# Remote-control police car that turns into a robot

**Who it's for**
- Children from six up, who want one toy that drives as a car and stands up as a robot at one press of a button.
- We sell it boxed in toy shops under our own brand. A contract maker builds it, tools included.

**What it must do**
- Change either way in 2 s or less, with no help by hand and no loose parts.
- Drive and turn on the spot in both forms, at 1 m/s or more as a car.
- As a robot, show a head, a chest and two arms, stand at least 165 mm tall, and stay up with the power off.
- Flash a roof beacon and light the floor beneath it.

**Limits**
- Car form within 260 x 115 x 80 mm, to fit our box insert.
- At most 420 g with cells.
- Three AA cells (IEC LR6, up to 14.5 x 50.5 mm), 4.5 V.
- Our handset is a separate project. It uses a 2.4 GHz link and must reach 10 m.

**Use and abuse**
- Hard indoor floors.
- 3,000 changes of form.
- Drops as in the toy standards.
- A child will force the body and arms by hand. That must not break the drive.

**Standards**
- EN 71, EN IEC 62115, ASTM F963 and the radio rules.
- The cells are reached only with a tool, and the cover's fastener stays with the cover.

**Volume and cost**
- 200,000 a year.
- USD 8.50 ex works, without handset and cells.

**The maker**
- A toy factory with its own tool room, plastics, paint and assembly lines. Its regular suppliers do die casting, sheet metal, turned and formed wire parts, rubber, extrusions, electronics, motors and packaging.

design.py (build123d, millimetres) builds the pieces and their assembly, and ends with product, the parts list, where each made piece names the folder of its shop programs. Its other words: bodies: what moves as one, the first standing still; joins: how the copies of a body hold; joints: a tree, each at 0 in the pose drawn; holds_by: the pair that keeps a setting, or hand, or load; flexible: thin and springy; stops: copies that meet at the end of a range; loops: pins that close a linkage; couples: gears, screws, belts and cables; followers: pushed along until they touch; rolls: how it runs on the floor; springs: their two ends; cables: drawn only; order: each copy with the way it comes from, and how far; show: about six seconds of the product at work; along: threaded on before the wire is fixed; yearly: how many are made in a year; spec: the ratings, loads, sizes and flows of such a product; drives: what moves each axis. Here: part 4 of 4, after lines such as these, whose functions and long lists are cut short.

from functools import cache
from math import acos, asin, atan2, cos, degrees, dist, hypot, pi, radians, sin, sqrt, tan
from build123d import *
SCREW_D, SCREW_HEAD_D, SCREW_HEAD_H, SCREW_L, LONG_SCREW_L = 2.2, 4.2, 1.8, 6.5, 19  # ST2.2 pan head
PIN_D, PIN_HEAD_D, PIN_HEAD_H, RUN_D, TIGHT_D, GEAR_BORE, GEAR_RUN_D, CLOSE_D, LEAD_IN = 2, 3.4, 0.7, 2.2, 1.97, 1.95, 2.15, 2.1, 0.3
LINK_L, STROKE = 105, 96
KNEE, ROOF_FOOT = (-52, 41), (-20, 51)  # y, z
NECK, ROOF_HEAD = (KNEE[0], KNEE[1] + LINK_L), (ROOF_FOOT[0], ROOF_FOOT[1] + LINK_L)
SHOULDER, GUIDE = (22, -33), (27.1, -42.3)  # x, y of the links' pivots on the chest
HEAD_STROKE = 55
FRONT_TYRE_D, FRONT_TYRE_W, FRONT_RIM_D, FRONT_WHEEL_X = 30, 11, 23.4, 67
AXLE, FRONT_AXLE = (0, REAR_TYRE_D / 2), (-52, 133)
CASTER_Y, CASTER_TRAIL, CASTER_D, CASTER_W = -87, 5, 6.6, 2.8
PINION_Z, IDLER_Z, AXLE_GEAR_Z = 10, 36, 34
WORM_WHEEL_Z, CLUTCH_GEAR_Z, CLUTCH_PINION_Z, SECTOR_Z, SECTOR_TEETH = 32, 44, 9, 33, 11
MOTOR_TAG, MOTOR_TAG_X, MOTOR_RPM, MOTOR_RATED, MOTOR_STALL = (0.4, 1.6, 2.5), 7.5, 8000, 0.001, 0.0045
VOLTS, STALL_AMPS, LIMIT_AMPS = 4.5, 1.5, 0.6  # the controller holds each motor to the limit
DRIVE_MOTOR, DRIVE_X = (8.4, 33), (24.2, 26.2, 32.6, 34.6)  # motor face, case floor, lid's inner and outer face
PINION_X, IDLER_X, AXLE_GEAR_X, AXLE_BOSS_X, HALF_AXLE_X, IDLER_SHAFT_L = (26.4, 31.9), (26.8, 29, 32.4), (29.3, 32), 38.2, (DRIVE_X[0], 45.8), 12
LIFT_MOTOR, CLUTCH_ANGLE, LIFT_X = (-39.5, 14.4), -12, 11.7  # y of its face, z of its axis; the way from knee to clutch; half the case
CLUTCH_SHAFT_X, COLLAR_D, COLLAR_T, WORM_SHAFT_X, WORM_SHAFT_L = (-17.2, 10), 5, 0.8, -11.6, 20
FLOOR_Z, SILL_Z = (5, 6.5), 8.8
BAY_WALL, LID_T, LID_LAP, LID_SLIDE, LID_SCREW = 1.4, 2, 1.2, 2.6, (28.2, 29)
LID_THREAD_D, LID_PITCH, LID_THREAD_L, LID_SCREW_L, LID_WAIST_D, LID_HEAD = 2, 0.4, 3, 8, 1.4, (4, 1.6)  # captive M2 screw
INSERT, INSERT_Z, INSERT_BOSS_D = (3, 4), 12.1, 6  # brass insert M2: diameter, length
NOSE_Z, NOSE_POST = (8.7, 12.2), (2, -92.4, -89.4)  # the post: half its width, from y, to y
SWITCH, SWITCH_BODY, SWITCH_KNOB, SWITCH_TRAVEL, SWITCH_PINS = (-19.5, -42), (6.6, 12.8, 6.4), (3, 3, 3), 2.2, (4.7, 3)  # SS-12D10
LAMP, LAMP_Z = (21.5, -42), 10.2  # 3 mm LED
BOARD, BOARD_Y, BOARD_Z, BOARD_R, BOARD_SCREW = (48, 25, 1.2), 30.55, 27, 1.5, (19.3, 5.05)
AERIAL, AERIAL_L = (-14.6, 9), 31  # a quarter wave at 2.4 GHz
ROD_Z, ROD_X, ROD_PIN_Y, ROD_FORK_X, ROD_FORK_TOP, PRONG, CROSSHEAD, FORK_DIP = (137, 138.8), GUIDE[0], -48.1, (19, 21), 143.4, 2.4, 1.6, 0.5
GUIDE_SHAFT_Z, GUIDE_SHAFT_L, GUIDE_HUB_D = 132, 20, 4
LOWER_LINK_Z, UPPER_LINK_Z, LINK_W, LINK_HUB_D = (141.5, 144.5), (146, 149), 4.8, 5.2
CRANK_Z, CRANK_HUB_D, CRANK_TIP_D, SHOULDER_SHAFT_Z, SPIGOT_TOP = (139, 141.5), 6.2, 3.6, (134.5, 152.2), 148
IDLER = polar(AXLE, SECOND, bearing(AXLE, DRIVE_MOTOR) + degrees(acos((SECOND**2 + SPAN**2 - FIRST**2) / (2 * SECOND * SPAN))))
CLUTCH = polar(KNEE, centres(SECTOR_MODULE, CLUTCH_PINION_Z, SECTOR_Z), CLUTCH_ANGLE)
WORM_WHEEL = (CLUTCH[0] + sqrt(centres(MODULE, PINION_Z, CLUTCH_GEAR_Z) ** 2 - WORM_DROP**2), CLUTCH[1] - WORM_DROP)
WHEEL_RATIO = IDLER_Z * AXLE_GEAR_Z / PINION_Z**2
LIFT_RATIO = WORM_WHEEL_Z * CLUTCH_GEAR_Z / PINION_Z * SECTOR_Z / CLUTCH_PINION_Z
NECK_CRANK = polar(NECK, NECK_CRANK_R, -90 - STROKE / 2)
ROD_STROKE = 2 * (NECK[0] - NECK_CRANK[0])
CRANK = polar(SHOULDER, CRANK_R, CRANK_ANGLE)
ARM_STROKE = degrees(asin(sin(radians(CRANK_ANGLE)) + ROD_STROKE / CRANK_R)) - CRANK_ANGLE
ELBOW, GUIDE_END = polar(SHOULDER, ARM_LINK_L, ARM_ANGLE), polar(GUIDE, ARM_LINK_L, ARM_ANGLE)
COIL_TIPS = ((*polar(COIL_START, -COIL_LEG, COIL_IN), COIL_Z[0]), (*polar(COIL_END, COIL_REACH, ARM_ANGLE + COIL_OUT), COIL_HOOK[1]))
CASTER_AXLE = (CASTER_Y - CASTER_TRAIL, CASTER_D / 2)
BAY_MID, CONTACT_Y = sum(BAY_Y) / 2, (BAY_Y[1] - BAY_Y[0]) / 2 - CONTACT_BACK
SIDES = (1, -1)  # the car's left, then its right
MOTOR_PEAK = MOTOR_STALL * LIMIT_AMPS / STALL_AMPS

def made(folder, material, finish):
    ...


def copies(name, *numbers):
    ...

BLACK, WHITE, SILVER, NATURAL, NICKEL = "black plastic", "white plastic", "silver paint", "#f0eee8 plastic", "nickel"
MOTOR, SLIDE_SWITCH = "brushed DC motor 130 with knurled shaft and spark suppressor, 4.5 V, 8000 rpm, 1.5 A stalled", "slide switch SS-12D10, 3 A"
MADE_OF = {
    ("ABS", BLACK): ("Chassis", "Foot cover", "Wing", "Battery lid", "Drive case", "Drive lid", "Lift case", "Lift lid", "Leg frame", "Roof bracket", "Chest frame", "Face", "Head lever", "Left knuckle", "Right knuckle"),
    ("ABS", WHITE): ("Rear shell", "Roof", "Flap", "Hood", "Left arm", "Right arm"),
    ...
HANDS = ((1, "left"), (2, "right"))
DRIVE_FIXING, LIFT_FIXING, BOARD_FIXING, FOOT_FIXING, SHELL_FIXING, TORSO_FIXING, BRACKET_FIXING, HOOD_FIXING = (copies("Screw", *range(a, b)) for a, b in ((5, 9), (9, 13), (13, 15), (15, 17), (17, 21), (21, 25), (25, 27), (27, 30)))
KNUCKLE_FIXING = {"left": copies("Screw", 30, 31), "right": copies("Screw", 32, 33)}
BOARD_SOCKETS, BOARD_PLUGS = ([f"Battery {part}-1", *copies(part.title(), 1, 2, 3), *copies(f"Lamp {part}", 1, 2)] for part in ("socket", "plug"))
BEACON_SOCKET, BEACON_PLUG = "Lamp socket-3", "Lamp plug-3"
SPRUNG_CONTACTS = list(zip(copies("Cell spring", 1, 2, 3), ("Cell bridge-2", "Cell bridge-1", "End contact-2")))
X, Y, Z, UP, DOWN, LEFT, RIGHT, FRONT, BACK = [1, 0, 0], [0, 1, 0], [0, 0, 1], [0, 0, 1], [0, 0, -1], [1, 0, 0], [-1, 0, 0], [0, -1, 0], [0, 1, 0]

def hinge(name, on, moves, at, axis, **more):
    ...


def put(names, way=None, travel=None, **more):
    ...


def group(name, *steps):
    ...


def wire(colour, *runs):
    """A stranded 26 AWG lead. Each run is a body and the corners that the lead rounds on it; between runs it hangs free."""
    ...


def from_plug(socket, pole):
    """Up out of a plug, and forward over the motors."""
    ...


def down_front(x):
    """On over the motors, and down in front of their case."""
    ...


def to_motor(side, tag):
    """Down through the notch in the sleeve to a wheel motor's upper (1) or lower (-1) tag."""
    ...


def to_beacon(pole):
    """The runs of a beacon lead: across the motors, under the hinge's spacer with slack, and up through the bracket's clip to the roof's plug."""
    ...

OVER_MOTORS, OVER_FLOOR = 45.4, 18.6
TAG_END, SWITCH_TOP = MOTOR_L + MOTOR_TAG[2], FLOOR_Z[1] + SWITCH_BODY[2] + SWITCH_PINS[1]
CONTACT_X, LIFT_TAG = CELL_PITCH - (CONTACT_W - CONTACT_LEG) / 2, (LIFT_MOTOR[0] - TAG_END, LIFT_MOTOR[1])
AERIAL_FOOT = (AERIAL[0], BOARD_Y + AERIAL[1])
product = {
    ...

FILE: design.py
    "pieces": {
        **{name: made(name.lower().replace(" ", "_"), *kind) for kind, names in MADE_OF.items() for name in names},
        "End contact": {**made("end_contact", "spring steel", NICKEL), "flexible": True},
        "Cell bridge": {**made("cell_bridge", "spring steel", NICKEL), "flexible": True},
        **{f"{side.title()} door spring": {**made(f"{side}_door_spring", "stainless spring steel 301", "stainless steel"), "flexible": True} for _, side in HANDS},
        "Lid screw": {"bought": "captive pan head screw M2x8 with waisted shank, cross recess", "finish": NICKEL, "material": "steel", "grams": 0.2, "threads": [{"male": True, "d": LID_THREAD_D, "pitch": LID_PITCH, "from": [0, 0, LID_THREAD_L - LID_SCREW_L], "to": [0, 0, -LID_SCREW_L]}]},
        "Insert": {"bought": f"INSERT M{LID_THREAD_D}x{INSERT[1]}"},
        "Guide shaft": {"bought": f"ISO2338 {PIN_D}x{GUIDE_SHAFT_L}"},
        "Screw": {"bought": f"TAPPING {SCREW_D}x{SCREW_L}"},
        "Long screw": {"bought": f"TAPPING {SCREW_D}x{LONG_SCREW_L}"},
        "Idler shaft": {"bought": f"ISO2338 {PIN_D}x{IDLER_SHAFT_L}"},
        "Worm wheel shaft": {"bought": f"ISO2338 {PIN_D}x{WORM_SHAFT_L}"},
        "Cell": {"bought": "CELL AA", "grams": 23},
        "Floor lamp": {"bought": "LED 3", "finish": "clear"},
        "Motor can": {"bought": MOTOR, "finish": "zinc steel", "material": "steel", "grams": 16},
        "Motor shaft": {"bought": MOTOR, "finish": "steel", "material": "steel", "grams": 0.9},
        "Switch body": {"bought": SLIDE_SWITCH, "finish": NICKEL, "material": "steel", "grams": 1.2},
        "Switch knob": {"bought": SLIDE_SWITCH, "finish": BLACK, "material": "PA6", "grams": 0.1},
        "Socket": {"bought": "socket JST B2B-PH-K, 2 ways, 2 A", "finish": WHITE, "material": "PA6", "grams": 0.12},
        "Plug": {"bought": "keyed plug JST PHR-2, crimped", "finish": WHITE, "material": "PA6", "grams": 0.1},
        "Battery socket": {"bought": "socket JST B2B-EH-A, 2 ways, 3 A", "finish": WHITE, "material": "PA6", "grams": 0.15},
        "Battery plug": {"bought": "keyed plug JST EHR-2, crimped", "finish": WHITE, "material": "PA6", "grams": 0.12},
        "Lamp socket": {"bought": "socket JST B2B-ZR, 2 ways, 1 A", "finish": WHITE, "material": "PA6", "grams": 0.06},
        "Lamp plug": {"bought": "keyed plug JST ZHR-2, crimped", "finish": WHITE, "material": "PA6", "grams": 0.05},
    },
    "bodies": {
        "base": ["Chassis-1"],
        **{f"{side} wheel": [f"{name}-{k}" for name in ("Rear tyre", "Rear rim", "Half axle", "Axle gear")] for k, side in HANDS},
        **{f"{side} idler": copies("Idler gear", k) for k, side in HANDS},
        **{f"{side} rotor": [f"Motor shaft-{k}", f"Motor pinion-{k}"] for k, side in HANDS},
        "lift rotor": ["Motor shaft-3", "Worm-1"],
        "worm wheel": ["Worm wheel-1"],
        "clutch": ["Clutch pinion-1", "Clutch gear-1", "Clutch spring-1", "Clutch shaft-1"],
        "legs": ["Leg frame-1", "Torso front-1", "Lift sector-1", "Lift axle-1", *copies("Short pin", 2, 3), *copies("Pin", 1, 2), *TORSO_FIXING],
        "roof": ["Roof-1", "Roof bracket-1", "Flap-1", "Beacon lens-1", "Beacon strip-1", BEACON_SOCKET, BEACON_PLUG, "Hinge pin-1", *BRACKET_FIXING],
        "chest": ["Chest frame-1", "Hood-1", "Hinge pin-2", *copies("Pin", 3, 4), *copies("Guide shaft", 1, 2), "Left door spring-1", "Right door spring-1", *HOOD_FIXING],
        "head": ["Head lever-1", "Face-1"],
        **{f"{side} rod": [f"{side.title()} push rod-1"] for k, side in HANDS},
        **{f"{side} link": [f"{side.title()} shoulder link-1", f"Shoulder crank-{k}", f"Shoulder shaft-{k}", f"Shoulder spring-{k}", f"Elbow pin-{k}"] for k, side in HANDS},
        **{f"{side} guide": [f"Guide link-{k}", f"Elbow pin-{2 + k}"] for k, side in HANDS},
        **{f"{side} arm": [f"{side.title()} arm-1", f"{side.title()} knuckle-1", *KNUCKLE_FIXING[side]] for k, side in HANDS},
        **{f"{side} front wheel": [f"Front rim-{k}", f"Front tyre-{k}", f"Long pin-{k}"] for k, side in HANDS},
        "caster": ["Caster fork-1", "Short pin-1", "Caster pin-1"],
        "caster wheel": ["Caster wheel-1"],
        "knob": ["Switch knob-1"],
    },
    # Pins, made shafts and motor shafts are knurled where they are pressed, and the knurls aren't drawn
    # The plain dowels and the shoulder shafts are also shut in at both ends.
    "joins": [
        *([a, "Chassis-1", "snap"] for a in (*copies("End contact", 1, 2), *copies("Cell bridge", 1, 2))),
        *([a, b, "glue"] for a, b in (("Floor lamp-1", "Chassis-1"), ("Wing-1", "Rear shell-1"), ("Flap-1", "Roof-1"), ("Beacon lens-1", "Roof-1"), ("Head lever-1", "Face-1"))),
        *([socket, "Receiver board-1", "solder"] for socket in BOARD_SOCKETS),
        [BEACON_SOCKET, "Beacon strip-1", "solder"],
        *([plug, socket, "press"] for plug, socket in zip([*BOARD_PLUGS, BEACON_PLUG], [*BOARD_SOCKETS, BEACON_SOCKET])),
        *([spring, plate, "solder"] for spring, plate in SPRUNG_CONTACTS),
        ["Insert-1", "Chassis-1", "press"],
        *([f"{a}-{k}", f"{b}-{k}", "press"] for k, _ in HANDS for a, b in (("Motor shaft", "Motor pinion"), ("Idler shaft", "Drive case"), ("Half axle", "Axle gear"), ("Half axle", "Rear rim"), ("Shoulder shaft", "Shoulder crank"), ("Rear rim", "Rear tyre"), ("Front rim", "Front tyre"))),
        *([a, b, "press"] for a, b in (("Motor shaft-3", "Worm-1"), ("Worm wheel shaft-1", "Lift case-1"), ("Clutch shaft-1", "Clutch pinion-1"), ("Lift axle-1", "Lift sector-1"), ("Lift axle-1", "Leg frame-1"))),
        *([a, b, "press"] for a, b in (("Hinge pin-1", "Roof bracket-1"), ("Hinge pin-2", "Chest frame-1"))),
        *([a, "Caster fork-1", "press"] for a in ("Short pin-1", "Caster pin-1")),
        *([a, "Leg frame-1", "press"] for a in (*copies("Short pin", 2, 3), *copies("Pin", 1, 2))),
        *([a, "Chest frame-1", "press"] for a in (*copies("Pin", 3, 4), *copies("Guide shaft", 1, 2))),
        *([a, b, "press"] for k, side in HANDS for a, b in ((f"Elbow pin-{k}", f"{side.title()} shoulder link-1"), (f"Elbow pin-{2 + k}", f"Guide link-{k}"), (f"Long pin-{k}", f"Front rim-{k}"))),
    ],
    "joints": [
        hinge("lift", "base", "legs", (0, *KNEE), X, range=[0, STROKE]),
        hinge("neck", "legs", "chest", (0, *NECK), X, range=[-STROKE, 0]),
        hinge("roof", "base", "roof", (0, *ROOF_FOOT), X, range=[0, STROKE]),
        # The head's range is what the roof's lug and its weight give it; a finger can tip it further back, against the flap
        hinge("head", "chest", "head", (0, *ROOF_HEAD), X, range=[0, HEAD_STROKE]),
        hinge("clutch", "base", "clutch", (0, *CLUTCH), X),
        hinge("worm wheel", "base", "worm wheel", (0, *WORM_WHEEL), X),
        hinge("lift rotor", "base", "lift rotor", (0, *LIFT_MOTOR), Y),
        # Rods, shoulders, guides and elbows have the ranges that the lift gives them; an arm that is forced off its detent goes further
        *(joint for s, (_, side) in zip(SIDES, HANDS) for joint in (
            hinge(f"{side} wheel", "base", f"{side} wheel", (s * DRIVE_X[3], *AXLE), X),
            hinge(f"{side} idler", "base", f"{side} idler", (s * IDLER_X[1], s * IDLER[0], IDLER[1]), X),
            hinge(f"{side} rotor", "base", f"{side} rotor", (s * DRIVE_X[0], s * DRIVE_MOTOR[0], DRIVE_MOTOR[1]), X),
            {"name": f"{side} rod", "type": "slide", "on": "chest", "moves": f"{side} rod", "at": [s * ROD_X, GUIDE[1], ROD_Z[0]], "axis": Y, "range": [0, ROD_STROKE]},
            hinge(f"{side} shoulder", "chest", f"{side} link", (s * SHOULDER[0], SHOULDER[1], CRANK_Z[0]), [0, 0, s], range=[0, ARM_STROKE]),
            hinge(f"{side} guide", "chest", f"{side} guide", (s * GUIDE[0], GUIDE[1], UPPER_LINK_Z[0]), [0, 0, s], range=[0, ARM_STROKE]),
            hinge(f"{side} elbow", f"{side} link", f"{side} arm", (s * ELBOW[0], ELBOW[1], LOWER_LINK_Z[1]), [0, 0, s], range=[-ARM_STROKE, 0]),
            hinge(f"{side} front wheel", f"{side} arm", f"{side} front wheel", (s * FRONT_WHEEL_X, *FRONT_AXLE), X),
        )),
        hinge("caster swivel", "base", "caster", (0, CASTER_Y, NOSE_Z[0]), Z),
        hinge("caster wheel", "caster", "caster wheel", (0, *CASTER_AXLE), X),
        {"name": "power switch", "type": "slide", "on": "base", "moves": "knob", "at": [*SWITCH, FLOOR_Z[1]], "axis": Y, "range": [0, SWITCH_TRAVEL], "holds_by": ["Switch body-1", "Switch knob-1"]},
    ],
    "loops": [
        {"between": ["roof", "chest"], "at": [0, *ROOF_HEAD], "axis": X},
        *(loop for s, (_, side) in zip(SIDES, HANDS) for loop in (
            {"between": [f"{side} rod", "legs"], "type": "slot", "along": Z, "at": [s * sum(ROD_FORK_X) / 2, *NECK_CRANK], "axis": X},
            {"between": [f"{side} rod", f"{side} link"], "type": "slot", "along": X, "at": [s * CRANK[0], CRANK[1], sum(ROD_Z) / 2], "axis": Z},
            {"between": [f"{side} guide", f"{side} arm"], "at": [s * GUIDE_END[0], GUIDE_END[1], UPPER_LINK_Z[0]], "axis": Z},
        )),
    ],
    "couples": [
        {"follows": "clutch", "drive": "lift", "ratio": -SECTOR_Z / CLUTCH_PINION_Z, "between": ["Clutch pinion-1", "Lift sector-1"]},
        {"follows": "worm wheel", "drive": "clutch", "ratio": -CLUTCH_GEAR_Z / PINION_Z, "between": ["Worm wheel-1", "Clutch gear-1"]},
        {"follows": "lift rotor", "drive": "worm wheel", "ratio": -WORM_WHEEL_Z, "between": ["Worm-1", "Worm wheel-1"]},
        *({"follows": f"{side} idler", "drive": f"{side} wheel", "ratio": -AXLE_GEAR_Z / PINION_Z, "between": [f"Idler gear-{k}", f"Axle gear-{k}"]} for k, side in HANDS),
        *({"follows": f"{side} rotor", "drive": f"{side} idler", "ratio": -IDLER_Z / PINION_Z, "between": [f"Motor pinion-{k}", f"Idler gear-{k}"]} for k, side in HANDS),
    ],
    "followers": [{"joint": "head", "between": ["Head lever-1", "Roof-1"], "toward": 1}],
    "stops": [
        {"joint": "lift", "at": 0, "between": ["Lift sector-1", "Lift lid-1"]},
        {"joint": "lift", "at": STROKE, "between": ["Torso front-1", "Chassis-1"]},
        {"joint": "neck", "at": -STROKE, "between": ["Chest frame-1", "Leg frame-1"]},
        *({"joint": f"{side} shoulder", "at": ARM_STROKE, "between": [f"{side.title()} {piece}-1", "Chest frame-1"]} for _, side in HANDS for piece in ("arm", "shoulder link")),
        {"joint": "head", "at": HEAD_STROKE, "between": ["Head lever-1", "Chest frame-1"]},
    ],
    "springs": [{"copy": f"{side.title()} door spring-1", **{end: [body, [s * x, y, z]] for end, body, (x, y, z) in zip(("from", "to"), ("chest", f"{side} guide"), COIL_TIPS)}} for s, (_, side) in zip(SIDES, HANDS)],
    "rolls": {"along": FRONT, "wheels": [["left wheel", "Rear tyre-1"], ["right wheel", "Rear tyre-2"], ["caster wheel", "Caster wheel-1"]]},
    "drives": [
        *({"joint": f"{side} wheel", "by": [f"Motor can-{k}", f"Motor shaft-{k}"], "rated": round(0.8 * WHEEL_RATIO * MOTOR_RATED, 3), "peak": round(0.8 * WHEEL_RATIO * MOTOR_PEAK, 3), "speed": round(6 * MOTOR_RPM / WHEEL_RATIO)} for k, side in HANDS),
        {"joint": "lift", "by": ["Motor can-3", "Motor shaft-3"], "rated": round(0.31 * LIFT_RATIO * MOTOR_RATED, 2), "peak": round(0.31 * LIFT_RATIO * MOTOR_PEAK, 2), "speed": round(6 * MOTOR_RPM / LIFT_RATIO)},
    ],

    # Supply: three AA cells, 4.5 V and 1.9 A with all motors at their limit, through the slide switch (3 A) and plug J1 (3 A). The board also bears the 3.5 A of three stalls before the limit acts.
    # On the board a resettable fuse (1.1 A) and a MOSFET (4 A), which blocks reversed cells, lead to the rail VM.
    # VM feeds three bridges of RQ6E080AJ and PMN48XP (4 A): J3 left motor, J4 right motor, J5 lift motor. The controller reads each motor's shunt, and pulses its bridge down to 0.6 A.
    # One more MOSFET switches the beacon (J2, 30 mA) and the floor lamp (J6, 15 mA). Battery, motors and lamps each have their own series of plug.
    # A regulator makes 2.5 V, 25 mA, for radio and controller; the gates are pulled down, so the motors stand whenever the controller doesn't run.
    # There is no encoder: the controller stops a motor that stays at its limit for 0.3 s. That also ends the lift's stroke, on its stop and with the clutch seated; should the clutch slip, it stops the lift after 2 s.
    # The handset, with the same radio chip, is a controller of its own and is left out
    "cables": [
        wire("red", ("base", (CONTACT_X, BAY_MID - CONTACT_Y, 22), (CONTACT_X - 4.6, -18.2, 21.9), (SWITCH[0], -18.2, 21.9), (SWITCH[0], SWITCH[1], 21.4), (*SWITCH, SWITCH_TOP))),
        wire("red", ("base", *from_plug(0, 1), *down_front(SWITCH[0] - 2), (SWITCH[0] - 2, SWITCH[1] - 1, OVER_FLOOR), (SWITCH[0], SWITCH[1] - SWITCH_PINS[0], SWITCH_TOP))),
        wire("black", ("base", *from_plug(0, -1)[:2], (-25.4, 28, 40), (-25.4, 29, 23.4), (-CONTACT_X - 2, 31, 23.4), (-CONTACT_X, BAY_MID + CONTACT_Y, 22.2))),
        *(wire(colour, *to_beacon(pole)) for pole, colour in ((1, "red"), (-1, "black"))),
        *(wire(colour, ("base", *from_plug(socket, side * tag), *to_motor(side, tag))) for socket, side in ((2, 1), (3, -1)) for tag, colour in ((1, "yellow"), (-1, "blue"))),
        wire("green", ("base", *from_plug(4, -1), *down_front(16.2), (13, -50, OVER_FLOOR), (13, -68.4, 16), (MOTOR_TAG_X, *LIFT_TAG))),
        wire("white", ("base", *from_plug(4, 1), *down_front(17.4), (14.4, -50, OVER_FLOOR), (14.4, -68.4, 17.6), (-4, -71, LIFT_MOTOR[1]), (-MOTOR_TAG_X, *LIFT_TAG))),
        *(wire(colour, ("base", *from_plug(5, pole), *down_front(LAMP[0] + pole * 1.25), (LAMP[0] + pole * 1.25, LAMP[1], OVER_FLOOR + 1), (LAMP[0] + pole * 1.25, LAMP[1], LAMP_Z + 5))) for pole, colour in ((1, "red"), (-1, "black"))),
        wire("white", ("base", (*AERIAL_FOOT, BOARD_Z + BOARD[2]), (*AERIAL_FOOT, BOARD_Z + 9), (AERIAL[0] + AERIAL_L - 6.4, AERIAL_FOOT[1], BOARD_Z + 9))),
    ],
    "order": [
        put("Chassis-1"),
        put("Insert-1", UP, 10),
        put("End contact-1", DOWN, 25),
        *(step for spring, plate in SPRUNG_CONTACTS for step in (group(plate.lower(), put(plate), put(spring, BACK if plate.endswith("1") else FRONT, 6)), put(f"@{plate.lower()}", DOWN, 25))),
        put(["Switch body-1", "Switch knob-1"], UP, 50),
        put("Floor lamp-1", UP, 50),
        group("caster", put("Caster fork-1"), put("Caster wheel-1", DOWN, 10), put("Caster pin-1", LEFT, 10)),
        put("@caster", DOWN, 12),
        put("Short pin-1", UP, 10),
        group(
            "wheel drive",
            put("Drive case-1"),
            put(["Motor can-1", "Motor shaft-1"], RIGHT, 40),
            put(["Motor can-2", "Motor shaft-2"], RIGHT, 10),
            put("Drive case-2", RIGHT, 40),
            *(step for way, (k, side) in zip((LEFT, RIGHT), HANDS) for step in (
                put(f"Motor pinion-{k}", way, 12),
                put(f"Idler shaft-{k}", way, 12),
                put(f"Idler gear-{k}", way, 12),
                group(f"{side} axle", put(f"Half axle-{k}"), put(f"Axle gear-{k}", [-way[0], 0, 0], 10)),
                put(f"@{side} axle", way, 12),
                put(f"Drive lid-{k}", way, 18),
                put(copies("Screw", 2 * k - 1, 2 * k), way, 22),
                group(f"{side} rear wheel", put(f"Rear rim-{k}"), put(f"Rear tyre-{k}", [-way[0], 0, 0], 15)),
                put(f"@{side} rear wheel", way, 15),
            )),
        ),
        put("@wheel drive", UP, 50),
        put(DRIVE_FIXING, UP, 50),
        group(
            "lift drive",
            put("Lift case-1"),
            put("Worm wheel shaft-1", LEFT, 15),
            group("clutch", put("Clutch shaft-1"), put("Clutch spring-1", LEFT, 28), put("Clutch gear-1", LEFT, 22), put("Clutch pinion-1", LEFT, 18)),
            put("@clutch", LEFT, 30),
            put("Worm wheel-1", LEFT, 22),
            put("Lift sector-1", LEFT, 25),
            group("lift motor", put(["Motor can-3", "Motor shaft-3"]), put("Worm-1", BACK, 12)),
            put("@lift motor", LEFT, 25),
            put("Lift lid-1", LEFT, 15),
            put(copies("Long screw", 1, 2, 3), RIGHT, 25),
        ),
        put("@lift drive", UP, 50),
        put(LIFT_FIXING, UP, 50),
        group("receiver", put("Receiver board-1"), put(BOARD_SOCKETS, UP, 8)),
        put("@receiver", UP, 35),
        put(BOARD_FIXING, UP, 35),
        put(BOARD_PLUGS, UP, 30),
        put("Foot cover-1", UP, 55),
        put(FOOT_FIXING, DOWN, 12),
        # The beacon's lead hangs out of the shell's opening until the roof is on. For repairs the roof's lower pin is pushed out, the roof swings up behind, and the shell comes off by its four screws.
        group("tail", put("Rear shell-1"), put("Wing-1", UP, 15)),
        put("@tail", UP, 55),
        put(SHELL_FIXING, DOWN, 12),
        group(
            "body",
            put("Leg frame-1"),
            put("Chest frame-1", UP, 25),
            *(step for way, (k, side) in zip((LEFT, RIGHT), HANDS) for step in (
                put(f"{side.title()} push rod-1", UP, 25),
                put(f"Short pin-{1 + k}", way, 35),
                put([f"Pin-{2 + k}", f"Guide shaft-{k}"], UP, 30),
                put(f"Pin-{k}", way, 35),
                group(f"{side} shoulder", put(f"Shoulder shaft-{k}"), put(f"Shoulder spring-{k}", DOWN, 20), put(f"{side.title()} shoulder link-1", DOWN, 16), put(f"Shoulder crank-{k}", DOWN, 9)),
                put(f"@{side} shoulder", UP, 25),
                put(f"{side.title()} door spring-1", UP, 25),
                put(f"Guide link-{k}", UP, 25),
            )),
            put("Hood-1", UP, 35),
            put(HOOD_FIXING, path=[[0, 0, -10], [0, -40, 0]]),
            put("Torso front-1", FRONT, 30),
            put(TORSO_FIXING, BACK, 45),
        ),
        put("@body", UP, 30),
        put("Lift axle-1", LEFT, 80),
        group("head", put("Head lever-1"), put("Face-1", FRONT, 8)),
        put("@head", UP, 25),
        group("beacon", put("Beacon strip-1"), put(BEACON_SOCKET, FRONT, 5), put("Beacon lens-1", BACK, 5)),
        group("roof", put("Roof-1"), put("Roof bracket-1", FRONT, 15), put(BRACKET_FIXING, FRONT, 15), put("Flap-1", FRONT, 15), put("@beacon", BACK, 8)),
        put("@roof", path=[[0, 3, 7], [0, 60, 15]]),
        put(copies("Hinge pin", 1, 2), LEFT, 80),
        put(BEACON_PLUG, path=[[0, -19, 0], [45, 0, 0]]),
        *(step for way, (k, side) in zip((LEFT, RIGHT), HANDS) for step in (
            group(f"{side} front wheel", put(f"Front rim-{k}"), put(f"Front tyre-{k}", [-way[0], 0, 0], 15)),
            group(f"{side} arm", put(f"{side.title()} arm-1"), *(put(names, [-way[0], 0, 0], 25) for names in (f"{side.title()} knuckle-1", KNUCKLE_FIXING[side], f"Long pin-{k}")), put(f"@{side} front wheel", way, 15)),
            put(f"@{side} arm", way, 15),
            put(copies("Elbow pin", k, 2 + k), DOWN, 30),
        )),
        *(put(cell, DOWN, 22) for cell in copies("Cell", 1, 2, 3)),
        put("Battery lid-1", path=[[LID_SLIDE, 0, 0], [0, 0, -12]]),
        put("Lid screw-1", DOWN, 12),
    ],
    "show": [
        {"light": True, "seconds": 0.5},
        {"move": {"roll": 120}, "seconds": 1},
        {"move": {"lift": STROKE}, "seconds": 1.5},
        {"move": {"roll": 0}, "seconds": 1.5},
        {"move": {"lift": 0}, "seconds": 1.5},
    ],
    "spec": {"grams": 340, "volts": VOLTS},
}
